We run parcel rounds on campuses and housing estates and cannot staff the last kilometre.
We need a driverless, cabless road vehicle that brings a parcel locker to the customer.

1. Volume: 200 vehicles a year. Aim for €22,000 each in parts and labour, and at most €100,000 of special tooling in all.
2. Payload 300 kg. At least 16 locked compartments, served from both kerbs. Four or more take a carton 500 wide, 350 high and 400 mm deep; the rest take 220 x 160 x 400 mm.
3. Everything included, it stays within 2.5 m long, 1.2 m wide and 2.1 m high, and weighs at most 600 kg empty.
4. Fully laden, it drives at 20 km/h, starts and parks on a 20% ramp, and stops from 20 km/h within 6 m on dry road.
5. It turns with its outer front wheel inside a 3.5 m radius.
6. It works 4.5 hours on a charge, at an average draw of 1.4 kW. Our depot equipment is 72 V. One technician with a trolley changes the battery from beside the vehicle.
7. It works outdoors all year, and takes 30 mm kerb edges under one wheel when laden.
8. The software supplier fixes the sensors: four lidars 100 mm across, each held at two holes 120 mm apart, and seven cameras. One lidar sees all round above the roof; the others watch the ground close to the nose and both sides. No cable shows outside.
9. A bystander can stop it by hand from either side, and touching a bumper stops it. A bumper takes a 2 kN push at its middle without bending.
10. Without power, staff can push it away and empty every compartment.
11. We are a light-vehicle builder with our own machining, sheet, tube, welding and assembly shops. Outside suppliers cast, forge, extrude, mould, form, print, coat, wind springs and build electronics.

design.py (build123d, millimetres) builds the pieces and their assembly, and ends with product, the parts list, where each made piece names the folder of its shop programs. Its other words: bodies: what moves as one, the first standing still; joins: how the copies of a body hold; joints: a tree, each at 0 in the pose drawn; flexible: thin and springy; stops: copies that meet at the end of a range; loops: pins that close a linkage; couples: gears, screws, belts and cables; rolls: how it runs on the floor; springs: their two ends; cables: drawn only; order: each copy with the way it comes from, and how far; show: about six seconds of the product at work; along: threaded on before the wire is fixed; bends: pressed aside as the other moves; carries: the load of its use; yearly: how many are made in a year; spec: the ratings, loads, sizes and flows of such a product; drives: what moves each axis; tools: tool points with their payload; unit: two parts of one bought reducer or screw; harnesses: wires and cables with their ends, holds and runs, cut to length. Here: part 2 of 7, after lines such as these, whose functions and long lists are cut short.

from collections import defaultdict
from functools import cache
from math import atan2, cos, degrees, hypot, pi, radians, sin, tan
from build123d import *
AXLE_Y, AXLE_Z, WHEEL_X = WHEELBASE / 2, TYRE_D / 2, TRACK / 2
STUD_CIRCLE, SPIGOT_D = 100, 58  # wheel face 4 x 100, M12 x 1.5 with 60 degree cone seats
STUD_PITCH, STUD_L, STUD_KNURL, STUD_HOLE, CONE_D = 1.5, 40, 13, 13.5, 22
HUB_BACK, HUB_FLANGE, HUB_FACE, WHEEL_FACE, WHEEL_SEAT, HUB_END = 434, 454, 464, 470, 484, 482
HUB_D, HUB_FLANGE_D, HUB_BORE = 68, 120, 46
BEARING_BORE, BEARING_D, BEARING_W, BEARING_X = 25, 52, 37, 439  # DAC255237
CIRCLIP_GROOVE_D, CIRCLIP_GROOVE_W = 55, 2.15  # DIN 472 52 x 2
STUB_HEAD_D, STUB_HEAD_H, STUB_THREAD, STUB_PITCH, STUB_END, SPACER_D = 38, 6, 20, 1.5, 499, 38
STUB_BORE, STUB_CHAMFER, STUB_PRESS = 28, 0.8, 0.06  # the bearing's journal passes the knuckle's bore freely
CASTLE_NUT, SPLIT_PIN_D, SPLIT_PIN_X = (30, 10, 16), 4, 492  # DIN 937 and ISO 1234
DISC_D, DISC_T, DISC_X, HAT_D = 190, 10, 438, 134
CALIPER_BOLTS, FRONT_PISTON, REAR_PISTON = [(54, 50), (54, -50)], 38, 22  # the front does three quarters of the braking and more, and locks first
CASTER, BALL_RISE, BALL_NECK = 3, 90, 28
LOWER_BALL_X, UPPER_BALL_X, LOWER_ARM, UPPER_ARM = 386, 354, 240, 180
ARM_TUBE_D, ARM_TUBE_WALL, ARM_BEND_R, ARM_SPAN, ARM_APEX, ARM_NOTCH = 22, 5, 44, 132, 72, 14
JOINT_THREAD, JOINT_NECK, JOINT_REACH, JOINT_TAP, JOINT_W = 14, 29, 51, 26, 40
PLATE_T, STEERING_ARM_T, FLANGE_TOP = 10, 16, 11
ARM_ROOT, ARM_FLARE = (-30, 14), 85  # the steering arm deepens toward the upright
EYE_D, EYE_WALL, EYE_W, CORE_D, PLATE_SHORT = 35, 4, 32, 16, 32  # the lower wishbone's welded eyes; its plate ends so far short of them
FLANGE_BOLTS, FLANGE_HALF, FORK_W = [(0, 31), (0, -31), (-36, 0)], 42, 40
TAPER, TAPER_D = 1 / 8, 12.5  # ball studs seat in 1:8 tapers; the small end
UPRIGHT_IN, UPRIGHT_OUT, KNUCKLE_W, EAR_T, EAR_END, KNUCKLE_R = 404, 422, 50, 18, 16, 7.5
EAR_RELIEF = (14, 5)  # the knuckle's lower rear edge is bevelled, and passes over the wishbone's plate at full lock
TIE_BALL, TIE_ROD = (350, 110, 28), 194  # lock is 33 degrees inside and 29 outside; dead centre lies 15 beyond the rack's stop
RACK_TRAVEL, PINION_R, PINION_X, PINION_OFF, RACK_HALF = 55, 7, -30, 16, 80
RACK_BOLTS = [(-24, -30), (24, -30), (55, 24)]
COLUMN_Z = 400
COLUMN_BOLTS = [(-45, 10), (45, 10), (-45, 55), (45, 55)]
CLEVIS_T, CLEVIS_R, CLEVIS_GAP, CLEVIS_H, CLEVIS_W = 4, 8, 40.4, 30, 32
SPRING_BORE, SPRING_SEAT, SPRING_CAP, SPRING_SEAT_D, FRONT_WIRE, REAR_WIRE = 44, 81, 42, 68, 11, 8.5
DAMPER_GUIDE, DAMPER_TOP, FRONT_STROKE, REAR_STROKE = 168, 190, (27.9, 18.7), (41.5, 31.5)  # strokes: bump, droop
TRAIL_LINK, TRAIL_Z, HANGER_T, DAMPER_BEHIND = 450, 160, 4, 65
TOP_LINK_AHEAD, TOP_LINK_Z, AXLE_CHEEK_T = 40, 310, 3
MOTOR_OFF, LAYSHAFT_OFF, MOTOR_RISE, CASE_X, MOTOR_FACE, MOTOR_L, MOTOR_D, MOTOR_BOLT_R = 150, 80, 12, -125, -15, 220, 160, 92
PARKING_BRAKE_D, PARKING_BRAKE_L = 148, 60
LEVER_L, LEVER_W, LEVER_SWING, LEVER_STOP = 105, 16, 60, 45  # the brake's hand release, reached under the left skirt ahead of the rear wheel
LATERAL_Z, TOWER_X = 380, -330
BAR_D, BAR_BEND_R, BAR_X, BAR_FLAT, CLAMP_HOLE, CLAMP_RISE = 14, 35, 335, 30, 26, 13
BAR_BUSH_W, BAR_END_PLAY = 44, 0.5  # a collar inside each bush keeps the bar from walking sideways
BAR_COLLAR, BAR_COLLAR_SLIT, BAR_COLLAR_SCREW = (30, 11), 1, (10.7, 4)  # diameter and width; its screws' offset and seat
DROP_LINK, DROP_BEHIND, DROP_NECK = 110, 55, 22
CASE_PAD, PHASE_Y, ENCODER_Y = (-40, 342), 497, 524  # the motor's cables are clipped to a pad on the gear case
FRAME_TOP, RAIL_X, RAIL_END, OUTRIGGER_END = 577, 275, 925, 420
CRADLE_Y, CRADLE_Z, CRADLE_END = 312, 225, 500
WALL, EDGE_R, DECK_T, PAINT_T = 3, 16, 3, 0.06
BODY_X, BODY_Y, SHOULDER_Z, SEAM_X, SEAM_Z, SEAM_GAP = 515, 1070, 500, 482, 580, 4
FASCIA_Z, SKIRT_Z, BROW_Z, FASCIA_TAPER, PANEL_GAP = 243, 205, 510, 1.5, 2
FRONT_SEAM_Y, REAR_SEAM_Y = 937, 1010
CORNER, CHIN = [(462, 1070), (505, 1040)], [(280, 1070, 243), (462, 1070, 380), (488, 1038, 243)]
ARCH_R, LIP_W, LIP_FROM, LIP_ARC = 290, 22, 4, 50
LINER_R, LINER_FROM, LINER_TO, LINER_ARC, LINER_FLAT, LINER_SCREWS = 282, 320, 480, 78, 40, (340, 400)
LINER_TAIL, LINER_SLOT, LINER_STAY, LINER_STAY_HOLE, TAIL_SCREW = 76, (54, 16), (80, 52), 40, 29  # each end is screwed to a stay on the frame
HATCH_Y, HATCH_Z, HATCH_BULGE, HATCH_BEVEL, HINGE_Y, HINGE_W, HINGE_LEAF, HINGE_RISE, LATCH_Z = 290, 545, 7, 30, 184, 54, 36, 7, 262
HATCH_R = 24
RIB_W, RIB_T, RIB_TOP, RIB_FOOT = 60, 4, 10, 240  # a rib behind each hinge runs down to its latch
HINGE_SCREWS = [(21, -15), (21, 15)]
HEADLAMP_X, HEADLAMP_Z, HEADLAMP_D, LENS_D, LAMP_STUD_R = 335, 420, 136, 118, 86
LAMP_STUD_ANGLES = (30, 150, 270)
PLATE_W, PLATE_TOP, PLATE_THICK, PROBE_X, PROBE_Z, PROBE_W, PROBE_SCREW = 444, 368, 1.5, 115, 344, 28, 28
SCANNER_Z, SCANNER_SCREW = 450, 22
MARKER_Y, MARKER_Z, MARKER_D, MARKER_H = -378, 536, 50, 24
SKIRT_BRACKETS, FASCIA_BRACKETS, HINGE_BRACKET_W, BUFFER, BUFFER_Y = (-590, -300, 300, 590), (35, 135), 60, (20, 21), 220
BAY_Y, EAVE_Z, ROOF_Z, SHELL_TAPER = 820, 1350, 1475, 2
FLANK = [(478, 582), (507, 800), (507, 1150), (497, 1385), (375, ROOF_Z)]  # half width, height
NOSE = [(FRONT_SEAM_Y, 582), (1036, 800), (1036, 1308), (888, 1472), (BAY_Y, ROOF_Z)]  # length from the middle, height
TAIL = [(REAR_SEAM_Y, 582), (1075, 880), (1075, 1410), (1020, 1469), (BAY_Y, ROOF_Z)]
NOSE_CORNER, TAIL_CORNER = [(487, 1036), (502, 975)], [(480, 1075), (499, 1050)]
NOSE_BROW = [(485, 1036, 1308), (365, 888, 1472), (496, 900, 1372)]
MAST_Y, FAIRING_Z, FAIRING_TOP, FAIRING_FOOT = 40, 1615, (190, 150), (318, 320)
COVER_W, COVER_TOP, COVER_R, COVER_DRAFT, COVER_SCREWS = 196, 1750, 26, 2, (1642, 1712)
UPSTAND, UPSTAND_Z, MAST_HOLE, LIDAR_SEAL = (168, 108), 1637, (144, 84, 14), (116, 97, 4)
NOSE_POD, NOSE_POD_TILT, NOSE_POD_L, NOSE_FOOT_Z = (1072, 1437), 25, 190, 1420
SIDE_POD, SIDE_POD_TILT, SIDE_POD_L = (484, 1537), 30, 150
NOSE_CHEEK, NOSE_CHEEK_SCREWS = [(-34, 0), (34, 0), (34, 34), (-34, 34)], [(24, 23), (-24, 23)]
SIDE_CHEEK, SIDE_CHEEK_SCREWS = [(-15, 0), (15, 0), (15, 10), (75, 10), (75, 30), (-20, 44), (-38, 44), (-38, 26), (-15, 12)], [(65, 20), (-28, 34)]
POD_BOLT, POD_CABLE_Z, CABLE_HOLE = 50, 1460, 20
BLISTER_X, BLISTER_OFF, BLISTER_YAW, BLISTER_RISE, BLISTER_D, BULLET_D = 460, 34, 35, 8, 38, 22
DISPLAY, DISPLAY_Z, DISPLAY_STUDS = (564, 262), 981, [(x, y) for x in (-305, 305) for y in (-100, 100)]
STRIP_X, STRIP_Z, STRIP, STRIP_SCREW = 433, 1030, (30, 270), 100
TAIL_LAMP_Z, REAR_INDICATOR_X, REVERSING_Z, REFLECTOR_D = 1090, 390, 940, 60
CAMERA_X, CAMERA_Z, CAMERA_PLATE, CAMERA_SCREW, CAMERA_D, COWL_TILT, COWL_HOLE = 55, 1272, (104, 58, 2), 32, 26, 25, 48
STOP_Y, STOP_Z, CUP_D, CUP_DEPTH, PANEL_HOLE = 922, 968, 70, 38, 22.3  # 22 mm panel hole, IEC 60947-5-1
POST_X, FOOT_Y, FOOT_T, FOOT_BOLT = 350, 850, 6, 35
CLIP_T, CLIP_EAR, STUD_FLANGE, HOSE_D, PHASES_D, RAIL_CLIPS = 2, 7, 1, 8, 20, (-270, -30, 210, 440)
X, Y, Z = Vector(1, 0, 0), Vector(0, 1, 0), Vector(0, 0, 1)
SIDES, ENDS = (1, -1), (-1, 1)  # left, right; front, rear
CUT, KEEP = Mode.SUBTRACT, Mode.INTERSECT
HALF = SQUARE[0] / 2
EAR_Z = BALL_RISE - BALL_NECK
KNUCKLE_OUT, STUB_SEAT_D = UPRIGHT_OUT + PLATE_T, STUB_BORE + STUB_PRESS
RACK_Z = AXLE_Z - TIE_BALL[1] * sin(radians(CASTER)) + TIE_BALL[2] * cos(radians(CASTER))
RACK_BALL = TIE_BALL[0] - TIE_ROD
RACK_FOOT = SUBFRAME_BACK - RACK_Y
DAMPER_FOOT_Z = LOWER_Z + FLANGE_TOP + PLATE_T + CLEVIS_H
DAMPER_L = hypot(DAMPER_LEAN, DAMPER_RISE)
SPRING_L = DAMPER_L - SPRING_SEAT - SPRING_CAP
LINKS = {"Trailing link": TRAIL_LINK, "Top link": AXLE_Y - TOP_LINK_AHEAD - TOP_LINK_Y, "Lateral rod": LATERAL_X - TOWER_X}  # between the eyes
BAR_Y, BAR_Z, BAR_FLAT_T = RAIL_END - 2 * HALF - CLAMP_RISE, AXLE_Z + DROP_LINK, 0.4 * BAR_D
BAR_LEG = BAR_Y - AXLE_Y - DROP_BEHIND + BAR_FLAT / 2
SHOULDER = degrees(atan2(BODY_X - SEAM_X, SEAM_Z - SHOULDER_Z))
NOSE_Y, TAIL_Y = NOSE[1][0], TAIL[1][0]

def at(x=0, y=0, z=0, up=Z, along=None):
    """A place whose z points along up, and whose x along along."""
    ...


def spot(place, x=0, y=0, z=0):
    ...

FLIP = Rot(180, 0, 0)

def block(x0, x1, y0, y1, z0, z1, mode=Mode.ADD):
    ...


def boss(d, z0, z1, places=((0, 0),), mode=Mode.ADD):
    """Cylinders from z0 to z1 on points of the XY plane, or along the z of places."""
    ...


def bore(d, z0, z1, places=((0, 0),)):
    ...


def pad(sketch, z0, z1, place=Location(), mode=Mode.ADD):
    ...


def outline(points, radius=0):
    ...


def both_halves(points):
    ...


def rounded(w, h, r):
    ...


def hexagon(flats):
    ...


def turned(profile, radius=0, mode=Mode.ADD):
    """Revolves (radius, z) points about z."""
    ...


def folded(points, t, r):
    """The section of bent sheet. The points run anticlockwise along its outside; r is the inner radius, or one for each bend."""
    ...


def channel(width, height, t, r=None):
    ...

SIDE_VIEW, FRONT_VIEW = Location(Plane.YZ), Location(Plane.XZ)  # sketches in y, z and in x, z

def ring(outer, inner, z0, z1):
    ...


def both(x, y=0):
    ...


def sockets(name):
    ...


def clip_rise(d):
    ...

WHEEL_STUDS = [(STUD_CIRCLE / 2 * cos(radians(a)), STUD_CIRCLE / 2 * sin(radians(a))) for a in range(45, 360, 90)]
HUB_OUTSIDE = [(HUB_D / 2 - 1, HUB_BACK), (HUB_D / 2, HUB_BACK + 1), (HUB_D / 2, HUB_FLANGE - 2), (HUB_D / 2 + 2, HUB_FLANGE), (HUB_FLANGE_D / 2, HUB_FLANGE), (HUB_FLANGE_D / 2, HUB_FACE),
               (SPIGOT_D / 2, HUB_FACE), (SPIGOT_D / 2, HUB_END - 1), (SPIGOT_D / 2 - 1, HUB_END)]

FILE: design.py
HUB_INSIDE = [(BEARING_D / 2 + 0.8, HUB_BACK), (BEARING_D / 2 - 0.03, HUB_BACK + 0.8), (BEARING_D / 2 - 0.03, BEARING_X + BEARING_W), (HUB_BORE / 2, BEARING_X + BEARING_W), (HUB_BORE / 2, HUB_END)]


def make_hub():
    with BuildPart() as hub:
        turned(HUB_OUTSIDE + HUB_INSIDE[::-1])
        bore(CIRCLIP_GROOVE_D, BEARING_X - CIRCLIP_GROOVE_W, BEARING_X)
        bore(STUD_KNURL, HUB_FLANGE, HUB_FACE, WHEEL_STUDS)
    return hub.part


STUB_SHOULDER = BEARING_X + BEARING_W - 2
SPLIT_PIN = at(0, 0, SPLIT_PIN_X, up=X)
STUB_OUTSIDE = [(STUB_HEAD_D / 2 - 1, UPRIGHT_IN - STUB_HEAD_H), (STUB_HEAD_D / 2, UPRIGHT_IN - STUB_HEAD_H + 1), (STUB_HEAD_D / 2, UPRIGHT_IN),
                (STUB_SEAT_D / 2, UPRIGHT_IN), (STUB_SEAT_D / 2, KNUCKLE_OUT - 6), (BEARING_BORE / 2, KNUCKLE_OUT), (BEARING_BORE / 2, STUB_SHOULDER - 1),
                (BEARING_BORE / 2 - 1, STUB_SHOULDER), (STUB_THREAD / 2, STUB_SHOULDER), (STUB_THREAD / 2, STUB_END - 1), (STUB_THREAD / 2 - 1, STUB_END)]


def make_stub_axle():
    with BuildPart() as stub:
        turned([(0, STUB_OUTSIDE[0][1]), *STUB_OUTSIDE, (0, STUB_END)])
        bore(SPLIT_PIN_D, -STUB_THREAD, STUB_THREAD, [SPLIT_PIN])
    return stub.part


def bush_profiles(outer, inner, z0, z1, c=0.5):
    """Outside and inside of a turned ring with broken edges."""
    return [[(d / 2 + k, z0), (d / 2, z0 + c), (d / 2, z1 - c), (d / 2 + k, z1)] for d, k in ((outer, -c), (inner, c))]


SPACER_PROFILES = bush_profiles(SPACER_D, BEARING_BORE + 0.3, KNUCKLE_OUT, BEARING_X)


def make_hub_spacer():
    with BuildPart() as spacer:
        turned(SPACER_PROFILES[0] + SPACER_PROFILES[1][::-1])
    return spacer.part


def make_circlip():
    with BuildPart() as clip:
        add(ring(CIRCLIP_GROOVE_D, 47, BEARING_X - 2, BEARING_X))
        block(0, BEARING_D, -5, 5, BEARING_X - 2, BEARING_X, CUT)
    return clip.part


def make_brake_disc():
    hat = HAT_D / 2
    with BuildPart() as disc:
        turned([(hat - 5, DISC_X), (DISC_D / 2, DISC_X), (DISC_D / 2, DISC_X + DISC_T), (hat, DISC_X + DISC_T), (hat, WHEEL_FACE), (SPIGOT_D / 2 + 0.1, WHEEL_FACE), (SPIGOT_D / 2 + 0.1, HUB_FACE), (hat - 5, HUB_FACE)])
        bore(STUD_HOLE, HUB_FACE, WHEEL_FACE, WHEEL_STUDS)
    return disc.part


CALIPER_PORT = (90, 0, UPRIGHT_OUT - 22)


def make_caliper(piston):
    with BuildPart() as caliper:
        pad(outline([(71, -38), (104, -38), (116, -16), (116, 16), (104, 38), (71, 38)], 6), UPRIGHT_OUT - 10, HUB_FACE + 1)
        pad(outline([(42, -62), (66, -62), (82, -30), (82, 30), (66, 62), (42, 62), (42, 38), (64, 28), (64, -28), (42, -38)], 4), UPRIGHT_OUT - 10, UPRIGHT_OUT)
        boss(piston + 8, CALIPER_PORT[2], UPRIGHT_OUT, [CALIPER_PORT[:2]])
        bore(DISC_D + 6, DISC_X - 0.3, DISC_X + DISC_T + 0.3)
        bore(11, UPRIGHT_OUT - 10, UPRIGHT_OUT, CALIPER_BOLTS)
    return caliper.part


def caliper_flange():
    return outline([(-14, -64), (69, -64), (69, 64), (-14, 64), (-30, 20), (-30, -20)], 10)


# ---- Front suspension

def taper_seat(place, grip):
    """The seat of a ball stud; place lies in its small end, with z toward the ball."""
    with Locations(place * Pos(0, 0, grip / 2)):
        Cone(TAPER_D / 2, (TAPER_D + TAPER * grip) / 2, grip, mode=CUT)


def steering_arm():
    (x, y, _), back, (low, high) = TIE_BALL, KNUCKLE_W / 2, ARM_ROOT
    with BuildPart() as arm:
        with BuildSketch() as top:
            Polygon((UPRIGHT_IN, 0), (KNUCKLE_OUT, 0), (KNUCKLE_OUT, back + 28), (x + 6, y + 24), (x - 24, y + 2), (UPRIGHT_IN, back + 14), align=None)
            fillet([v for v in top.vertices() if v.Y > back], 15)
        extrude(amount=EAR_Z, both=True)
        with BuildSketch(Plane.YZ) as side:
            Polygon((0, low - 7), (back, low - 7), (back, low), (ARM_FLARE, -STEERING_ARM_T), (2 * y, -STEERING_ARM_T), (2 * y, 0), (ARM_FLARE, 0), (back, high), (back, high + 7), (0, high + 7), align=None)
            fillet([v for v in side.vertices() if 0 < v.X < y and low - 1 < v.Y < high + 1], KNUCKLE_R)
        extrude(amount=KNUCKLE_OUT + 1, mode=KEEP)
    return arm.part


def knuckle_casting():
    """The left upright with its ears, caliper lugs and steering arm, in one piece."""
    inner, (reach, rise) = EAR_Z - EAR_T, CALIPER_BOLTS[0]
    with BuildPart() as knuckle:
        with BuildSketch(Plane.XZ) as side:
            Polygon((LOWER_BALL_X - EAR_END, -EAR_Z), (KNUCKLE_OUT, -EAR_Z), (KNUCKLE_OUT, EAR_Z), (UPPER_BALL_X - EAR_END, EAR_Z), (UPPER_BALL_X - EAR_END, inner),
                    (UPRIGHT_IN, inner), (UPRIGHT_IN, -inner), (LOWER_BALL_X - EAR_END, -inner), align=None)
            fillet([v for v in side.vertices() if abs(v.X - UPRIGHT_IN) < 0.1], KNUCKLE_R)
        extrude(amount=KNUCKLE_W / 2, both=True)
        fillet([e for e in knuckle.edges().filter_by(Axis.Z) if e.center().X < LOWER_BALL_X], EAR_END)
        with BuildSketch(Plane.YZ.offset(UPRIGHT_OUT)) as lugs:
            half = [(0, EAR_Z), (-reach - 14, EAR_Z), (-reach - 14, rise - 16), (12 - reach, 12)]
            Polygon(*half, *[(y, -z) for y, z in reversed(half)], align=None)
            fillet([v for v in lugs.vertices() if v.X < 0], 10)
        extrude(amount=PLATE_T)
        fillet([e for e in knuckle.edges() if (e.center() - Vector(UPRIGHT_OUT, -KNUCKLE_W / 2)).length < 0.1], KNUCKLE_R)
        add(steering_arm())
        back, (run, lift) = KNUCKLE_W / 2, EAR_RELIEF
        pad(outline([(back - run, -EAR_Z), (back, -EAR_Z), (back, lift - EAR_Z)]), 0, KNUCKLE_OUT, SIDE_VIEW, CUT)
    return knuckle.part


def make_left_knuckle():
    inner = EAR_Z - EAR_T
    with BuildPart() as knuckle:
        add(knuckle_casting())
        taper_seat(Pos(LOWER_BALL_X, 0, -inner) * FLIP, EAR_T)
        taper_seat(Pos(UPPER_BALL_X, 0, inner), EAR_T)
        taper_seat(Pos(*TIE_BALL[:2], -STEERING_ARM_T), STEERING_ARM_T)
        with Locations(at(UPRIGHT_IN, up=-X)):
            CounterSinkHole(STUB_BORE / 2, STUB_BORE / 2 + STUB_CHAMFER, counter_sink_angle=90)  # the stub axle is pressed in
        bore(10, UPRIGHT_OUT, KNUCKLE_OUT, [SIDE_VIEW * Pos(-y, z) for y, z in CALIPER_BOLTS])
    return knuckle.part


def make_right_knuckle():
    with BuildPart() as knuckle:
        mirror(make_left_knuckle(), Plane.YZ)
    return knuckle.part


def wishbone(length, start):
    apex, leg = length - ARM_APEX, ARM_SPAN / 2
    with BuildPart() as arm:
        with BuildLine():
            FilletPolyline((start, -leg), (apex, -leg), (apex, leg), (start, leg), radius=ARM_BEND_R)
        with BuildSketch(Plane((start, -leg, 0), z_dir=X)):
            Circle(ARM_TUBE_D / 2)
            Circle(ARM_TUBE_D / 2 - ARM_TUBE_WALL, mode=CUT)
        sweep()
    return arm.part


def make_lower_wishbone():
    """Its legs are notched to the eyes, so that no thread carries the braking load."""
    with BuildPart() as arm:
        add(wishbone(LOWER_ARM, ARM_NOTCH))
        bore(EYE_D, -ARM_SPAN, ARM_SPAN, PIN)
    return arm.part


def make_wishbone_eye():
    return ring(EYE_D, EYE_D - 2 * EYE_WALL, -EYE_W / 2, EYE_W / 2)


def make_wishbone_bush():
    """One half; its flange takes the thrust along the pivot."""
    r = EYE_D / 2 - EYE_WALL
    with BuildPart() as bush:
        turned([(0, 0.5), (r - 1, 0.5), (r, 2.5), (r, EYE_W / 2), (EYE_D / 2, EYE_W / 2), (EYE_D / 2 - 1, JOINT_W / 2), (0, JOINT_W / 2)])
        bore(CORE_D + 0.05, 0, JOINT_W)
    return bush.part


def make_bush_core():
    with BuildPart() as core:
        boss(CORE_D, -JOINT_W / 2, JOINT_W / 2)
        chamfer(core.edges().filter_by(GeomType.CIRCLE), 0.5)
        bore(10.1, -JOINT_W, JOINT_W)
    return core.part


def make_upper_wishbone():
    """Its screwed-in joints set camber and caster."""
    with BuildPart() as arm:
        add(wishbone(UPPER_ARM, JOINT_NECK))
        bore(JOINT_THREAD, 0, JOINT_TAP, [at(JOINT_NECK, e * ARM_SPAN / 2, 0, up=X) for e in ENDS])
    return arm.part


def wishbone_plate(reach, half):
    """Forks round the ball joint, so that its bolts lie on both sides of the ball."""
    with BuildPart() as fork:
        pad(outline([(12, -FLANGE_HALF), (12, FLANGE_HALF), (-70, half), (-reach, half), (-reach, -half), (-70, -half)], 5), 0, PLATE_T)
        bore(FORK_W, 0, PLATE_T)
        block(0, 12, -FORK_W / 2, FORK_W / 2, 0, PLATE_T, CUT)
        bore(8, 0, PLATE_T, FLANGE_BOLTS)
    return fork.part


def make_lower_plate():
    """Its horns are welded along the legs, and gusset them up to the eyes."""
    reach, leg = LOWER_ARM - PLATE_SHORT, ARM_SPAN / 2
    with BuildPart() as gusset:
        add(wishbone_plate(reach, leg + 2))
        pad(outline([(-reach - 20, -leg), (72 - reach, -22), (72 - reach, 22), (-reach - 20, leg)], 10), 0, PLATE_T, mode=CUT)
    return gusset.part


def make_upper_plate():
    return wishbone_plate(82, 48)


PIN = [at(up=Y)]


def joint_eye():
    """The eye round a spherical rubber bush, with its pin along y."""
    with BuildPart() as eye:
        boss(34, -11, 11, PIN)
        Sphere(13.03, rotation=(90, 0, 0), mode=CUT)
        bore(20, -11, 11, PIN)
    return eye.part


def make_joint_end():
    with BuildPart() as end:
        add(joint_eye())
        boss(JOINT_THREAD, 15, JOINT_REACH)
    return end.part


def make_joint_bush():
    with BuildPart() as bush:
        Sphere(13, rotation=(90, 0, 0))
        with Locations(*PIN):
            add(make_bush_core())
        bore(10.1, -JOINT_W / 2, JOINT_W / 2, PIN)
    return bush.part


def ball_seat():
    Sphere(11.03, mode=CUT)
    turned([(0, 0), (7, 0), (17, FLANGE_TOP), (0, FLANGE_TOP)], mode=CUT)


def make_ball_joint():
    with BuildPart() as joint:
        boss(34, -14, 6)
        pad(outline([(10, -FLANGE_HALF), (22, 0), (10, FLANGE_HALF), (-10, FLANGE_HALF), (-48, 10), (-48, -10), (-10, -FLANGE_HALF)], 8), -1, FLANGE_TOP)
        ball_seat()
        bore(9, -1, FLANGE_TOP, FLANGE_BOLTS)
        for z in (-1, FLANGE_TOP - 2):
            bore(14, z, z + 2, FLANGE_BOLTS)
    return joint.part


def make_ball_stud(grip):
    """Neck, boot, taper and thread; the taper ends short of the nut, which draws it home."""
    face, short = BALL_NECK + grip, 1.5
    with BuildPart() as stud:
        Sphere(11)
        turned([(0, 0), (6.5, 0), (6.5, 12), (12, 16), (13, 20), (10, 23), (10, BALL_NECK), ((TAPER_D + TAPER * grip) / 2, BALL_NECK), ((TAPER_D + TAPER * short) / 2, face - short),
                (6, face - short), (6, face + 16), (0, face + 16)])
    return stud.part


def make_damper_body():
    seat, spigot = SPRING_SEAT_D / 2, SPRING_BORE / 2 - 0.5
    with BuildPart() as damper:
        add(joint_eye())
        turned([(0, 15), (10, 15), (19, 24), (19, SPRING_SEAT - 6), (seat, SPRING_SEAT - 6), (seat, SPRING_SEAT), (spigot, SPRING_SEAT), (spigot, SPRING_SEAT + 8), (19, SPRING_SEAT + 10), (19, DAMPER_TOP),
                (7.05, DAMPER_TOP), (7.05, DAMPER_GUIDE), (15.05, DAMPER_GUIDE), (15.05, 28), (0, 28)])
    return damper.part


def make_damper_rod(bump, droop):
    """The buffer ends the wheel's travel upward, the piston downward."""
    cap, piston, buffer = DAMPER_L - SPRING_CAP, DAMPER_GUIDE - droop, DAMPER_TOP + bump
    with BuildPart() as rod:
        turned([(0, piston - 10), (15, piston - 10), (15, piston), (7, piston), (7, buffer), (14, buffer), (17, cap - 10), (6, cap - 10), (6, cap + 12), (0, cap + 12)])
    return rod.part


def make_spring_cap():
    """The upper seat, with its spigot and eye, screws onto the rod."""
    cap, seat, spigot = DAMPER_L - SPRING_CAP, SPRING_SEAT_D / 2, SPRING_BORE / 2 - 0.5
    with BuildPart() as part:
        with Locations((0, 0, DAMPER_L)):
            add(joint_eye())
        turned([(0, cap - 10), (19, cap - 10), (spigot, cap - 8), (spigot, cap), (seat, cap), (seat, cap + 4), (15, cap + 7), (9, DAMPER_L - 15), (0, DAMPER_L - 15)])
        bore(12, cap - 10, cap + 16)
    return part.part


def make_front_spring():
    return ring(SPRING_BORE + 2 * FRONT_WIRE, SPRING_BORE, 0, SPRING_L)


def make_rear_spring():
    return ring(SPRING_BORE + 2 * REAR_WIRE, SPRING_BORE, 0, SPRING_L)


# ---- Steering

PINION = [(PINION_X, -PINION_OFF)]
RACK_HOLES = [at(x, RACK_FOOT, z, up=Y) for x, z in RACK_BOLTS]
COLUMN_HOLES = [at(x, RACK_FOOT + PINION_OFF, z, up=Y) for x, z in COLUMN_BOLTS]


def make_rack_housing():
    with BuildPart() as housing:
        boss(38, -RACK_HALF, RACK_HALF, [SIDE_VIEW])
        boss(40, -26, 42, PINION)
        block(-64, 64, 12, RACK_FOOT, -12, 12)
        block(-66, 66, RACK_FOOT - 14, RACK_FOOT, -41, 35)
        bore(22.1, -RACK_HALF, RACK_HALF, [SIDE_VIEW])
        bore(16.1, -18, 42, PINION)
        bore(8, -14, 0, RACK_HOLES)
    return housing.part


def make_rack():
    with BuildPart() as rack:
        boss(22, -RACK_BALL, RACK_BALL)
        block(-12, 8.2 - PINION_OFF, -12, 12, PINION_X - 66, PINION_X + 66, CUT)  # the toothed flat
        for s in SIDES:
            boss(32, s * (RACK_HALF + RACK_TRAVEL), s * (RACK_BALL + 5))
            with Locations((0, 0, s * RACK_BALL)):
                Sphere(11.03, mode=CUT)
    return rack.part


def make_rack_bellows():
    folds = [(28 if k % 2 else 23, RACK_HALF + 4 + 5 * k) for k in range(16)]
    inside = [(19, RACK_HALF - 12), (19, RACK_HALF), *folds]
    with BuildPart() as bellows:
        turned(inside + [(r + 1.5, z) for r, z in reversed(inside)])
    return bellows.part


def make_pinion():
    with BuildPart() as pinion:
        boss(16, -18, 52)
        pad(hexagon(13), 52, 72)
    return pinion.part


def make_tie_rod():
    with BuildPart() as rod:
        Sphere(11)
        boss(12, 0, TIE_ROD - 28)
        pad(hexagon(14), 80, 95)
    return rod.part


def make_tie_rod_end():
    with BuildPart() as end:
        boss(32, -14, 6)
        boss(19, 12, 50, [at(up=-X)])
        ball_seat()
        bore(12, 22, 50, [at(up=-X)])
    return end.part


UJ_L = COLUMN_Z - 10 - RACK_Z - 52


def make_universal_joint():
    with BuildPart() as joint:
        for end in (Location(), Pos(0, 0, UJ_L) * FLIP * Rot(0, 0, 90)):
            boss(28, 0, 24, [end])
            pad(channel(36, UJ_L / 2 - 12, 5), -9, 9, end * Pos(0, 0, 21) * SIDE_VIEW)
            boss(11, -19, 19, [end * at(0, 0, UJ_L / 2, up=Y)])
            boss(11, -15, 15, [end * at(13, 0, 10, up=Y)])  # pinch bolt
            pad(hexagon(13), 0, 20, end, CUT)
    return joint.part


def make_steering_motor():
    foot = RACK_FOOT + PINION_OFF
    with BuildPart() as unit:
        turned([(0, 0), (24, 0), (50, 10), (50, 48), (30, 54), (30, 76), (0, 76)])
        block(-56, 56, foot - 16, foot, 0, 66)
        boss(36, -30, 56, [at(46, 0, 30, up=-Y)])
        boss(78, 56, 180, [at(46, 0, 30, up=-Y)])
        block(6, 86, -150, -62, 58, 92)  # its controller
        sockets("Steering motor")
        bore(16.1, 0, 60)
        bore(84, 18, 40)
        bore(8, -15, 0, COLUMN_HOLES)
    return unit.part


def make_steering_output():
    with BuildPart() as shaft:
        boss(16, -10, 60)
        boss(80, 20, 38)  # worm wheel
        pad(hexagon(13), -30, -10)
    return shaft.part


# ---- Rear axle and links

def gear_axis(off):
    """A shaft of the reducer; its z is the vehicle's x."""
    return at(0, -off * cos(radians(MOTOR_RISE)), off * sin(radians(MOTOR_RISE)), up=X)


MOTOR_AXIS, LAYSHAFT_AXIS = gear_axis(MOTOR_OFF), gear_axis(LAYSHAFT_OFF)
MOTOR_BOLTS = [Rot(0, 0, a) * Pos(MOTOR_BOLT_R, 0) for a in range(45, 360, 90)]
AXLE_BEARING_X, DIFFERENTIAL_X = 416, -70
CASE_CLIP_HOLES = [Pos(CASE_PAD[0], y + side * (clip_rise(d) + CLIP_EAR) - AXLE_Y, CASE_PAD[1] - AXLE_Z) for y, d, side in ((PHASE_Y, PHASES_D, -1), (ENCODER_Y, HOSE_D, 1))]


def gear_case(r):
    with BuildSketch() as case:
        with Locations(Rot(0, 0, -MOTOR_RISE) * Pos(-MOTOR_OFF / 2, 0)):
            SlotCenterToCenter(MOTOR_OFF, 2 * r)
    return case.sketch


def make_axle_housing():
    rise, (pad_x, pad_z) = LATERAL_Z - AXLE_Z, CASE_PAD
    link, foot, top = (0, TRAIL_Z - AXLE_Z), (DAMPER_BEHIND, DAMPER_FOOT_Z - AXLE_Z), (-TOP_LINK_AHEAD, TOP_LINK_Z - AXLE_Z)
    # The lower cheeks are cut low under the damper's body, which leans as the axle rolls
    lower = outline([(-28, 8), (-18, link[1] - 18), (14, link[1] - 18), (foot[0] + 18, foot[1] - 12), (foot[0] + 18, foot[1] + 14), (foot[0] - 22, foot[1] + 18), (16, 24)], 10)
    upper = outline([(26, 8), (top[0] + 14, top[1] + 18), (top[0] - 18, top[1] + 18), (top[0] - 18, top[1] - 14), (-26, -8)], 10)
    with BuildPart() as axle:
        boss(60, -UPRIGHT_OUT, UPRIGHT_OUT, [SIDE_VIEW])
        pad(gear_case(74), CASE_X, MOTOR_FACE, SIDE_VIEW)
        fillet([e for e in axle.edges() if abs(e.center().X - CASE_X) < 0.1 and abs(e.length - 60 * pi) > 1], 16)
        pad(gear_case(82), DIFFERENTIAL_X - 8, DIFFERENTIAL_X + 8, SIDE_VIEW)  # the split flange and its bolts
        boss(16, DIFFERENTIAL_X - 22, DIFFERENTIAL_X + 22, [SIDE_VIEW * Rot(0, 0, -MOTOR_RISE) * Pos(x, y) for x, y in [(78, 0), (-228, 0), *[(x, e * 78) for x in (0, -75, -150) for e in ENDS]]])
        pad(rounded(156, 156, 14), MOTOR_FACE - 16, MOTOR_FACE, MOTOR_AXIS)
        boss(14, 70, 92, [(-100, -20)])  # breather
        pad(hexagon(17), -80, -70, Pos(-100, 0))  # drain plug
        for s in SIDES:
            end = at(up=X * s, along=-Y)
            boss(76, 396, AXLE_BEARING_X + 26, [end])
            pad(caliper_flange(), UPRIGHT_OUT, UPRIGHT_OUT + PLATE_T, end)
            bore(10, UPRIGHT_OUT, UPRIGHT_OUT + PLATE_T, [end * Pos(*p) for p in CALIPER_BOLTS])
            bore(62, AXLE_BEARING_X, AXLE_BEARING_X + 26, [end])
            lug = at(s * BAR_X, up=X)
            pad(outline([(0, -24), (DROP_BEHIND + 14, -14), (DROP_BEHIND + 14, 14), (0, 24)], 10), -BAR_FLAT_T / 2, BAR_FLAT_T / 2, lug)
            bore(10.5, -BAR_FLAT_T, BAR_FLAT_T, [lug * Pos(DROP_BEHIND, 0)])
        for x, cheek, eyes in ((RAIL_X, lower, [link, foot]), (-RAIL_X, lower, [link, foot]), (-RAIL_X, upper, [top])):
            for side in (CLEVIS_GAP / 2, -CLEVIS_GAP / 2 - AXLE_CHEEK_T):
                pad(cheek, side, side + AXLE_CHEEK_T, at(x, up=X))
            bore(10.5, -30, 30, [at(x, *eye, up=X) for eye in eyes])
        block(pad_x - 10, pad_x + 10, PHASE_Y - AXLE_Y - 30, ENCODER_Y - AXLE_Y + 22, 60, pad_z - AXLE_Z)
        bore(5, -12, 0, CASE_CLIP_HOLES)
        block(TOWER_X - 20, TOWER_X + 20, -CLEVIS_GAP / 2 - AXLE_CHEEK_T, CLEVIS_GAP / 2 + AXLE_CHEEK_T, 15, rise + 16)  # tower for the lateral rod
        block(TOWER_X - 20, TOWER_X + 20, -CLEVIS_GAP / 2, CLEVIS_GAP / 2, rise - 28, rise + 16, CUT)
        bore(10.5, -30, 30, [at(TOWER_X, 0, rise, up=Y)])
        bore(48, -AXLE_BEARING_X, AXLE_BEARING_X, [SIDE_VIEW])
        pad(gear_case(66), CASE_X + 12, MOTOR_FACE - 12, SIDE_VIEW, CUT)
        bore(20.1, CASE_X + 4, MOTOR_FACE - 4, [LAYSHAFT_AXIS])
        bore(20.1, CASE_X + 4, MOTOR_FACE, [MOTOR_AXIS])
        bore(8, MOTOR_FACE - 16, MOTOR_FACE, [MOTOR_AXIS * p for p in MOTOR_BOLTS])
    return axle.part


def make_half_shaft(side):
    start = side * DIFFERENTIAL_X + 10
    with BuildPart() as shaft:
        turned([(0, start + 28), (13, start + 28), (13, 400), (15, 404), (15, HUB_FLANGE - 6), (24, HUB_FLANGE), (HUB_FLANGE_D / 2, HUB_FLANGE), (HUB_FLANGE_D / 2, HUB_FACE), (SPIGOT_D / 2, HUB_FACE), (SPIGOT_D / 2, HUB_END - 1), (SPIGOT_D / 2 - 1, HUB_END), (0, HUB_END)])
        pad(hexagon(22), start, start + 28)
        boss(12, HUB_FACE, HUB_FLANGE + STUD_L, WHEEL_STUDS)
    return shaft.part


def make_differential():
    with BuildPart() as cage:
        turned([(0, -38), (22, -38), (25, -34), (62, -34), (62, -10), (42, -10), (42, 10), (26, 18), (22, 38), (0, 38)])
        pad(hexagon(22), 10, 38, mode=CUT)
        bore(26.1, -38, -10)
    return cage.part


def make_layshaft():
    with BuildPart() as shaft:
        boss(20, CASE_X + 4, MOTOR_FACE - 4)
        boss(35.6, DIFFERENTIAL_X - 35, DIFFERENTIAL_X - 9)
        boss(103.6, DIFFERENTIAL_X + 21, DIFFERENTIAL_X + 39)
    return shaft.part


def make_input_shaft():
    with BuildPart() as shaft:
        boss(20, CASE_X + 4, MOTOR_FACE)
        boss(36, DIFFERENTIAL_X + 20, DIFFERENTIAL_X + 40)
        pad(hexagon(16), MOTOR_FACE, MOTOR_FACE + 24)
    return shaft.part


BRAKE_LEVER = Pos(0, 0, MOTOR_L + PARKING_BRAKE_L) * Rot(0, 0, 180 - LEVER_SWING)


def make_motor_stator():
    with BuildPart() as motor:
        with BuildSketch(Plane.XY.offset(30)):
            Circle(MOTOR_D / 2 - 10)
            with PolarLocations(MOTOR_D / 2 - 6, 30):
                Rectangle(12, 4)
        extrude(amount=MOTOR_L - 45)
        boss(MOTOR_D - 18, 0, MOTOR_L)
        pad(rounded(156, 156, 14), 0, 10)
        boss(PARKING_BRAKE_D, MOTOR_L, MOTOR_L + PARKING_BRAKE_L)  # parking brake and encoder
        chamfer(motor.edges().group_by(Axis.Z)[-1], 8)
        block(-30, 36, 60, 100, 100, 205)  # terminal box
        boss(8, 0, 7, [BRAKE_LEVER * Rot(0, 0, a) * Pos(LEVER_STOP, e * (LEVER_W / 2 + 4)) for e, a in zip(ENDS, (0, LEVER_SWING))])
        bore(16.1, -14, 0, [BRAKE_LEVER])
        bore(91, 40, 180)
        bore(30.1, 0, MOTOR_L + 30)
        bore(9, 0, 10, MOTOR_BOLTS)
    return motor.part


def make_brake_lever():
    """Turned down, its cam lifts the brake's armature, so that the vehicle can be pushed without power."""
    with BuildPart() as lever:
        boss(16, -14, 0)
        boss(36, 0, 6)
        pad(rounded(LEVER_L + LEVER_W, LEVER_W, 7), 1, 6, Pos(LEVER_L / 2, 0))
        boss(LEVER_W - 2, 6, 30, [(LEVER_L, 0)])
    return lever.part


def make_motor_rotor():
    with BuildPart() as rotor:
        boss(30, 0, MOTOR_L + 30)
        boss(90, 45, 175)
        pad(hexagon(16), 0, 24, mode=CUT)
    return rotor.part


def link_tube(name):
    length = LINKS[name] - 2 * JOINT_NECK
    with BuildPart() as rod:
        add(ring(ARM_TUBE_D, ARM_TUBE_D - 2 * ARM_TUBE_WALL, 0, length))
        bore(JOINT_THREAD, 0, JOINT_TAP)
        bore(JOINT_THREAD, length - JOINT_TAP, length)
    return rod.part


def make_trailing_link():
    return link_tube("Trailing link")


def make_top_link():
    return link_tube("Top link")


def make_lateral_rod():
    return link_tube("Lateral rod")


def make_stabiliser_bar():
    root = BAR_LEG - BAR_FLAT
    neck = root - 1.2 * BAR_D
    with BuildPart() as bar:
        with BuildLine():
            FilletPolyline(*both_halves([(-BAR_X, neck), (-BAR_X, 0)]), radius=BAR_BEND_R)
        with BuildSketch(Plane((-BAR_X, neck, 0), z_dir=Y)):
            Circle(BAR_D / 2)
        sweep()
        for s in SIDES:  # the ends are forged flat for the drop links
            with BuildSketch(at(s * BAR_X, neck, up=Y)):
                Circle(BAR_D / 2)
            with BuildSketch(at(s * BAR_X, root, up=Y)) as flat:
                Rectangle(BAR_FLAT_T, 1.96 * BAR_D)
            loft()
            extrude(flat.sketch, amount=BAR_FLAT)
            bore(10.5, -BAR_D, BAR_D, [at(s * BAR_X, root + BAR_FLAT / 2, up=X)])
    return bar.part


BAR_BORE = [at(0, 0, CLAMP_RISE, up=Y)]


def make_bar_clamp():
    with BuildPart() as clamp:  # the strap and its half of the bush are one piece
        pad(rounded(2 * CLAMP_HOLE + 20, 28, 4), 0, 3)
        block(-CLAMP_RISE - 3, CLAMP_RISE + 3, -14, 14, 0, CLAMP_RISE)
        boss(2 * CLAMP_RISE + 6, -14, 14, BAR_BORE)
        boss(2 * CLAMP_RISE, -BAR_BUSH_W / 2, BAR_BUSH_W / 2, BAR_BORE)
        bore(BAR_D + 0.1, -BAR_BUSH_W / 2, BAR_BUSH_W / 2, BAR_BORE)
        block(-CLAMP_RISE, CLAMP_RISE, -BAR_BUSH_W / 2, BAR_BUSH_W / 2, -4, CLAMP_RISE, CUT)
        bore(9, 0, 3, both(CLAMP_HOLE))
    return clamp.part


def make_bar_seat():
    with BuildPart() as seat:
        block(-CLAMP_RISE, CLAMP_RISE, -BAR_BUSH_W / 2, BAR_BUSH_W / 2, 0, CLAMP_RISE)
        bore(BAR_D, -BAR_BUSH_W / 2, BAR_BUSH_W / 2, BAR_BORE)
    return seat.part


BAR_COLLAR_HOLES = both(BAR_COLLAR_SCREW[0])


def collar_half(hole):
    """Half of a clamp collar round the y axis."""
    d, w = BAR_COLLAR
    with BuildPart() as half:
        boss(d, -w / 2, w / 2, PIN)
        bore(BAR_D, -w / 2, w / 2, PIN)
        block(-d, d, -w, w, -d, BAR_COLLAR_SLIT / 2, CUT)
        bore(hole, 0, d, BAR_COLLAR_HOLES)
    return half.part


def make_bar_collar():
    return collar_half(4)


def make_bar_collar_cap():
    with BuildPart() as cap:
        add(collar_half(4.5))
        bore(8, BAR_COLLAR_SCREW[1], BAR_COLLAR[0], BAR_COLLAR_HOLES)
    return cap.part


def make_drop_link():
    ends = [(0, 0), (0, DROP_LINK)]
    with BuildPart() as link:
        boss(28, -13, 6, ends)
        boss(10, 0, DROP_LINK, [at(0, 0, -3, up=Y)])
        with Locations(*ends):
            Sphere(11.03, mode=CUT)
    return link.part


def make_drop_link_stud():
    with BuildPart() as stud:
        Sphere(11)
        turned([(0, 0), (5, 0), (5, 12), (10, 16), (10, DROP_NECK), (5, DROP_NECK), (5, DROP_NECK + 20), (0, DROP_NECK + 20)])
    return stud.part


# ---- Forms of the skin: flat facets with blended edges; inset gives the inside of the sheet

def facet(points, inside):
    """The plane through three points, facing away from inside."""
    a, b, c = (Vector(*p) for p in points)
    normal = (b - a).cross(c - a).normalized()
    return Plane(a, z_dir=normal if normal.dot(a - Vector(*inside)) > 0 else -normal)


def faceted(facets, inside, inset, radius=EDGE_R):
    """The convex body under these facets and their mirror images."""
    with BuildPart() as body:
        with Locations(inside):
            Box(3000, 3000, 3000)
        for points in facets:
            for s in SIDES if abs(facet(points, inside).z_dir.X) > 1e-6 else SIDES[:1]:
                split(bisect_by=facet([(s * x, y, z) for x, y, z in points], inside).offset(-radius), keep=Keep.BOTTOM)
        offset(amount=radius - inset, kind=Kind.ARC)
    return body.part


def across(profile, end=1):
    """Facets that run across the vehicle, through (y, z) points."""
    return [[(0, end * a[0], a[1]), (100, end * a[0], a[1]), (0, end * b[0], b[1])] for a, b in zip(profile, profile[1:])]


def lengthwise(profile, y=0, end=1, taper=0):
    """Facets that run along the vehicle, through (x, z) points at y, and draw in toward that end."""
    return [[(a[0], end * y, a[1]), (b[0], end * y, b[1]), (a[0] - 100 * tan(radians(taper)), end * (y + 100), a[1])] for a, b in zip(profile, profile[1:])]


def upright(a, b, end):
    return [(a[0], end * a[1], 0), (a[0], end * a[1], 100), (b[0], end * b[1], 0)]


LOWER_FLANK = [(BODY_X, SKIRT_Z), (BODY_X, SHOULDER_Z), (SEAM_X, SEAM_Z)]
TRIM = 50  # a form runs on so far past the panel's edge


@cache
def fascia_form(end, inset):
    seam = FRONT_SEAM_Y if end < 0 else REAR_SEAM_Y
    profile = [(AXLE_Y - TRIM, FASCIA_Z - TRIM), (BODY_Y, FASCIA_Z - 25), (BODY_Y, BROW_Z), (seam, SEAM_Z)]
    facets = across(profile, end) + across([(BODY_Y, SEAM_Z + 12), (AXLE_Y - TRIM, SEAM_Z + 36), profile[0]], end) + lengthwise(LOWER_FLANK, AXLE_Y, end, FASCIA_TAPER)
    return faceted(facets + [upright(*CORNER, end), [(x, end * y, z) for x, y, z in CHIN]], (0, end * 850, 400), inset)

@cache
def shell_form(end, inset):
    profile, corner = (NOSE, NOSE_CORNER) if end < 0 else (TAIL, TAIL_CORNER)
    facets = across(profile, end) + across([(BODY_Y, SEAM_Z - 20), (BAY_Y - TRIM, SEAM_Z - 36), (BAY_Y - TRIM, ROOF_Z)], end) + lengthwise(FLANK, BAY_Y, end, SHELL_TAPER) + [upright(*corner, end)]
    return faceted(facets + [[(x, -y, z) for x, y, z in NOSE_BROW]] * (end < 0), (0, end * 880, 1000), inset)


@cache
def roof_form(inset):
    (x0, y0), (x1, y1), reach = FAIRING_FOOT, FAIRING_TOP, BAY_Y + TRIM
    lid = across([(reach, ROOF_Z), (-reach, ROOF_Z), (-reach - 20, EAVE_Z - TRIM), (reach + 20, EAVE_Z - TRIM), (reach, ROOF_Z)]) + lengthwise(FLANK[2:])
    fairing = across([(MAST_Y - y0, ROOF_Z), (MAST_Y - y1, FAIRING_Z), (MAST_Y + y1, FAIRING_Z), (MAST_Y + y0, ROOF_Z)]) + across([(0, ROOF_Z - TRIM), (1, ROOF_Z - TRIM)]) + lengthwise([(x0, ROOF_Z), (x1, FAIRING_Z)])
    with BuildPart() as roof:
        add(faceted(lid, (0, 0, 1400), inset))
        add(faceted(fairing, (0, MAST_Y, 1540), inset))
        fillet([e for e in roof.edges() if abs(e.center().Z - ROOF_Z + inset) < 0.01 and abs(e.center().X) < x0 + 5 and abs(e.center().Y) < 2 * y0], 12 + inset)
        with BuildSketch(Pos(0, MAST_Y, FAIRING_Z - 10)):
            RectangleRounded(UPSTAND[0] - 2 * inset, UPSTAND[1] - 2 * inset, 24 - inset)
        extrude(amount=UPSTAND_Z - FAIRING_Z + 10 - inset, taper=3)  # keeps water out under the mast cover
        fillet(roof.edges().group_by(Axis.Z)[-1], 10 - inset)
        fillet([e for e in roof.edges() if abs(e.center().Z - FAIRING_Z + inset) < 0.01 and abs(e.center().X) < UPSTAND[0] and abs(e.center().Y - MAST_Y) < UPSTAND[1]], 8 + inset)
    return roof.part


def side_panel_form(half, face, inset, extra=()):
    """A skirt or hatch as one body through the vehicle."""
    facets = lengthwise([(face, SKIRT_Z), (face, SHOULDER_Z)]) + lengthwise(LOWER_FLANK[1:]) + lengthwise([(BODY_X, SKIRT_Z - 25), (0, SKIRT_Z - 70)]) + lengthwise([(BODY_X, SEAM_Z + 20), (0, SEAM_Z + 65)])
    return faceted([*facets, upright((BODY_X, half + 30), (0, half + 75), 1), upright((BODY_X, half + 30), (0, half + 75), -1), *extra], (0, 0, 400), inset)


@cache
def skirt_form(inset):
    return side_panel_form(AXLE_Y, BODY_X, inset)


@cache
def hatch_form(inset):
    return side_panel_form(HATCH_Y, BODY_X + HATCH_BULGE, inset, [upright((BODY_X, HATCH_Y), (BODY_X + HATCH_BULGE, HATCH_Y - HATCH_BEVEL), e) for e in ENDS])


@cache
def cover_form(inset):
    grow = 20 * tan(radians(COVER_DRAFT))
    with BuildPart() as cover:
        with BuildSketch(Plane.XY.offset(FAIRING_Z - 20)):
            RectangleRounded(COVER_W + 2 * (grow - inset), COVER_W + 2 * (grow - inset), COVER_R + grow - inset)
        extrude(amount=COVER_TOP - inset - FAIRING_Z + 20, taper=COVER_DRAFT)
        fillet(cover.edges().group_by(Axis.Z)[-1], 9 - inset)
    return cover.part


def skin(form, *box):
    add(form(0))
    add(form(WALL), mode=CUT)
    block(*box, KEEP)


# ---- Places on the skin; z points outward, y up

def on_end(y, x, z):
    return at(x, y, z, up=Y * (1 if y > 0 else -1), along=X * (-1 if y > 0 else 1))


def on_flank(s, x, y, z, yaw=0):
    return Pos(s * x, y, z) * Rot(0, 0, s * yaw) * at(up=X * s, along=Y * s)


def on_shoulder(s, y, z, yaw=0):
    return on_flank(s, BODY_X, y, SHOULDER_Z, yaw) * Rot(-SHOULDER, 0, 0) * Pos(0, (z - SHOULDER_Z) / cos(radians(SHOULDER)))


def on_slope(a, b, z, out, y=0):
    """On the slope from a up to b, given as (distance out, height); x points down the slope."""
    run, rise = a[0] - b[0], b[1] - a[1]
    return at(*(out * (a[0] - run * (z - a[1]) / rise) + Vector(0, y, z)), up=out * rise + Z * run, along=out * run - Z * rise)


def pod(out, origin, tilt, y=0):
    t = radians(tilt)
    return at(*(out * origin[0] + Vector(0, y, origin[1])), up=out * sin(t) + Z * cos(t), along=out * cos(t) - Z * sin(t))


HEADLAMPS = [on_end(-BODY_Y, s * HEADLAMP_X, HEADLAMP_Z) for s in SIDES]
LAMP_STUDS = [Rot(0, 0, a) * Pos(LAMP_STUD_R, 0) for a in LAMP_STUD_ANGLES]
PROBES = {e: [on_end(e * BODY_Y, s * PROBE_X, PROBE_Z) * Rot(0, 0, 90 + 90 * s * e) for s in SIDES] for e in ENDS}
SCANNER = on_end(-BODY_Y, 0, SCANNER_Z)
ARCHES = {e: [at(s * BODY_X, e * AXLE_Y, AXLE_Z, up=X * s) for s in SIDES] for e in ENDS}
STRIPS = {-1: [("Indicator", on_end(-NOSE_Y, s * STRIP_X, STRIP_Z)) for s in SIDES],
          1: [(lamp, on_end(TAIL_Y, s * x, TAIL_LAMP_Z)) for lamp, x in (("Tail lamp", STRIP_X), ("Indicator", REAR_INDICATOR_X)) for s in SIDES] + [("Reversing lamp", on_end(TAIL_Y, 0, REVERSING_Z) * Rot(0, 0, 90))]}
CAMERAS = {-1: [on_end(-NOSE_Y, s * CAMERA_X, CAMERA_Z) for s in SIDES], 1: [on_end(TAIL_Y, 0, CAMERA_Z)]}
STOPS = [on_flank(s, FLANK[1][0], -BAY_Y, STOP_Z, -SHELL_TAPER) * Pos(s * (BAY_Y - STOP_Y), 0) for s in SIDES]
SCREEN = on_end(-NOSE_Y, 0, DISPLAY_Z)
NOSE_HOOD, NOSE_FOOT = pod(-Y, NOSE_POD, NOSE_POD_TILT), on_slope(NOSE[2], NOSE[3], NOSE_FOOT_Z, -Y)
NOSE_CABLE = NOSE_FOOT * Pos(-50, 0)
ABOUT_MAST = [Pos(0, MAST_Y) * Rot(0, 0, a) * Pos(0, -MAST_Y) for a in (0, 180)]
SIDE_HOOD, SIDE_FOOT = pod(X, SIDE_POD, SIDE_POD_TILT, MAST_Y), Pos(POST_X, MAST_Y, ROOF_Z)
SIDE_CABLE = on_slope(FLANK[3], FLANK[4], POD_CABLE_Z, X, MAST_Y)
PODS = {"Nose": (NOSE_HOOD, NOSE_FOOT, NOSE_CHEEK_SCREWS), "Side": (SIDE_HOOD, SIDE_FOOT, SIDE_CHEEK_SCREWS)}
BLISTER = on_slope(FLANK[3], FLANK[4], FLANK[3][1] + (ROOF_Z - FLANK[3][1]) * (FLANK[3][0] - BLISTER_X) / (FLANK[3][0] - FLANK[4][0]), X, MAST_Y)
BULLETS = [Pos(-12, e * (BLISTER_OFF - 12), 12) * Rot(0, 0, e * BLISTER_YAW) * Rot(0, 90 - BLISTER_RISE, 0) for e in ENDS]
COWL_BULLET = Rot(0, 0, 90) * Rot(0, -COWL_TILT, 0) * Pos(0, 0, -30)
*BULLET_SCREWS, COWL_SCREW = [p * at(-BLISTER_D / 2, 0, 26, up=-X) for p in BULLETS + [COWL_BULLET]]
TURNS = [Location(), Rot(0, 0, 180)]  # the left side, and the same thing turned round for the right


# ---- Lower body

def fascia_holes(end):
    """(diameter, places) of the round holes in a fascia's face."""
    holes = [(22, PROBES[end]), (4.5, [p * Pos(PROBE_SCREW, 0) for p in PROBES[end]])]
    return holes + [(HEADLAMP_D + 1, HEADLAMPS), (CABLE_HOLE, [SCANNER]), (4.5, [SCANNER * Pos(*p) for p in both(SCANNER_SCREW)])] * (end < 0)


def fascia(end):
    with BuildPart() as panel:
        skin(lambda inset: fascia_form(end, inset), -600, 600, end * (AXLE_Y + PANEL_GAP / 2), end * 1200, FASCIA_Z, SEAM_Z)
        bore(2 * ARCH_R, -60, 10, ARCHES[end])
        for d, places in fascia_holes(end):
            bore(d, -10, 10, places)
    return panel.part


def make_front_fascia():
    return fascia(-1)


def make_rear_fascia():
    return fascia(1)


def hatch_outline(gap):
    with BuildSketch() as opening:
        with Locations((0, HATCH_Z / 2)):
            RectangleRounded(2 * (HATCH_Y + gap), HATCH_Z + 2 * gap, HATCH_R + gap)
    return opening.sketch


def hinge_holes(s, leaf):
    """Screws of the hinge leaves above (1) or below (-1) the seam."""
    return [on_shoulder(s, e * HINGE_Y, HATCH_Z) * Pos(x, leaf * y) for e in ENDS for y, x in HINGE_SCREWS]


def skirt(marker_y):
    with BuildPart() as panel:
        skin(skirt_form, 0, 600, PANEL_GAP / 2 - AXLE_Y, AXLE_Y - PANEL_GAP / 2, SKIRT_Z, SEAM_Z)
        bore(2 * ARCH_R, 0, 600, [at(0, e * AXLE_Y, AXLE_Z, up=X) for e in ENDS])
        pad(hatch_outline(1.5), 0, 600, SIDE_VIEW, CUT)
        bore(16.5, -10, 10, [on_shoulder(1, marker_y, MARKER_Z)])
        bore(5.5, -10, 10, hinge_holes(1, 1))
    return panel.part


def make_left_skirt():
    return skirt(MARKER_Y)


def make_right_skirt():
    return skirt(-MARKER_Y)


LATCHES = [on_flank(1, BODY_X + HATCH_BULGE, e * HINGE_Y, LATCH_Z) for e in ENDS]
LATCH_REACH = BODY_X + HATCH_BULGE - CRADLE_END + 2 * HALF


def make_hatch():
    with BuildPart() as panel:
        skin(hatch_form, 0, 600, -HATCH_Y, HATCH_Y, SKIRT_Z, SEAM_Z)
        pad(hatch_outline(-1.5), 0, 600, SIDE_VIEW, KEEP)
        bore(22.5, -10, 10, LATCHES)
        bore(5.5, -10, 10, hinge_holes(1, -1))
    return panel.part


def make_hatch_rib():
    """Bonded inside the hatch and clamped under hinge screws and latch nut, it carries the hinge's torque."""
    seam, face = on_shoulder(1, 0, HATCH_Z) * Pos(0, 0, -WALL), BODY_X + HATCH_BULGE - WALL
    top = spot(seam, y=-RIB_TOP)
    with BuildPart() as rib:
        pad(folded([(face, RIB_FOOT), (face, top.Z - (face - top.X) / tan(radians(SHOULDER))), (top.X, top.Z)], RIB_T, EDGE_R - WALL - RIB_T), -RIB_W / 2, RIB_W / 2, FRONT_VIEW)
        bore(5.5, -RIB_T, 0, [seam * Pos(x, -y) for y, x in HINGE_SCREWS])
        bore(23, -RIB_T, 0, [at(face, 0, LATCH_Z, up=X)])
    return rib.part


def make_hinge_leaf(leaf):
    barrel = [at(0, 0, HINGE_RISE, up=X)]
    with BuildPart() as part:
        pad(rounded(HINGE_W, HINGE_LEAF - 8, 4), 0, 7, Pos(0, leaf * (HINGE_LEAF + 8) / 2))
        for a, b in [(-HINGE_W / 2, -12.2), (12.2, HINGE_W / 2)] if leaf > 0 else [(-12, 12)]:
            boss(12, a, b, barrel)
            block(a, b, 0, leaf * 14, 1.5, 7)
        if leaf > 0:
            boss(6, -HINGE_W / 2, HINGE_W / 2, barrel)
        else:
            bore(6, -12, 12, barrel)
        bore(5, 0, 6.5, [(x, leaf * y) for y, x in HINGE_SCREWS])
    return part.part


def make_hatch_buffer():
    with BuildPart() as buffer:
        boss(BUFFER[0], 0, BUFFER[1])
    return buffer.part


def make_latch_body():
    with BuildPart() as latch:
        pad(rounded(40, 44, 4), 0, 3)
        boss(22, 1 - LATCH_REACH, 0)
        bore(12.1, -LATCH_REACH, 3)
        bore(17, -8, 3)
    return latch.part


def make_latch_spindle():
    with BuildPart() as spindle:
        boss(12, -LATCH_REACH, -8)
        boss(16, -8, -5)
        block(-4, 4, -4, 4, -LATCH_REACH - 3.8, 2)  # squares for the cam and the key
        bore(6, -LATCH_REACH - 4, 10 - LATCH_REACH)
    return spindle.part


def make_latch_cam():
    with BuildPart() as cam:
        pad(rounded(20, 48, 8), -LATCH_REACH - 4, -LATCH_REACH, Pos(0, -14))
        block(-4.05, 4.05, -4.05, 4.05, -LATCH_REACH - 4, -LATCH_REACH, CUT)
        for s in SIDES:  # ramps that draw the hatch onto its buffers
            pad(outline([(s * 3, -LATCH_REACH), (s * 10, -LATCH_REACH), (s * 10, -LATCH_REACH - 3)]), 12, 38, FRONT_VIEW, CUT)
    return cam.part


def make_arch_lip():
    with BuildPart() as lip:
        with BuildSketch(Plane.XZ):
            with Locations((ARCH_R + WALL / 2, 0)):
                Rectangle(WALL, LIP_W)
        revolve(axis=Axis.Z, revolution_arc=LIP_ARC)
    return lip.part


LINER_X = (LINER_FROM + LINER_TO) / 2
LINER_TAILS = [Pos(LINER_X, 0, -LINER_R) * turn * Pos(0, LINER_FLAT / 2) * Rot(-LINER_ARC, 0, 0) * Pos(0, 0, LINER_R) for turn in TURNS]  # on the outside; y runs down the tail


def make_arch_liner():
    with BuildPart() as liner:
        with BuildSketch(Plane.YZ.offset(LINER_FROM)):
            with BuildLine():
                tips = []
                for r in (LINER_R, LINER_R - WALL):
                    Line((-LINER_FLAT / 2, r - LINER_R), (LINER_FLAT / 2, r - LINER_R))
                    tips.append([CenterArc((e * LINER_FLAT / 2, -LINER_R), r, 90, -e * LINER_ARC) @ 1 for e in ENDS])
                for a, b in zip(*tips):
                    Line(a, b)
            make_face()
        extrude(amount=LINER_TO - LINER_FROM, dir=X)
        bore(6, -WALL, 0, [(x, 0) for x in LINER_SCREWS])
        for tail in LINER_TAILS:
            pad(outline(both_halves([(LINER_TO - LINER_X, 0), (LINER_TO - LINER_X, LINER_TAIL)])), -WALL, 0, tail)
            with BuildSketch(tail), Locations(*both(TAIL_SCREW, LINER_SLOT[0])):
                SlotOverall(LINER_SLOT[1], 6, rotation=90)
            extrude(amount=-WALL, mode=CUT)
    return liner.part


LINER_STAY_HOLES = [Rot(0, LINER_ARC - 90, 0) * at(0, e * TAIL_SCREW, LINER_STAY_HOLE, up=-X) for e in ENDS]
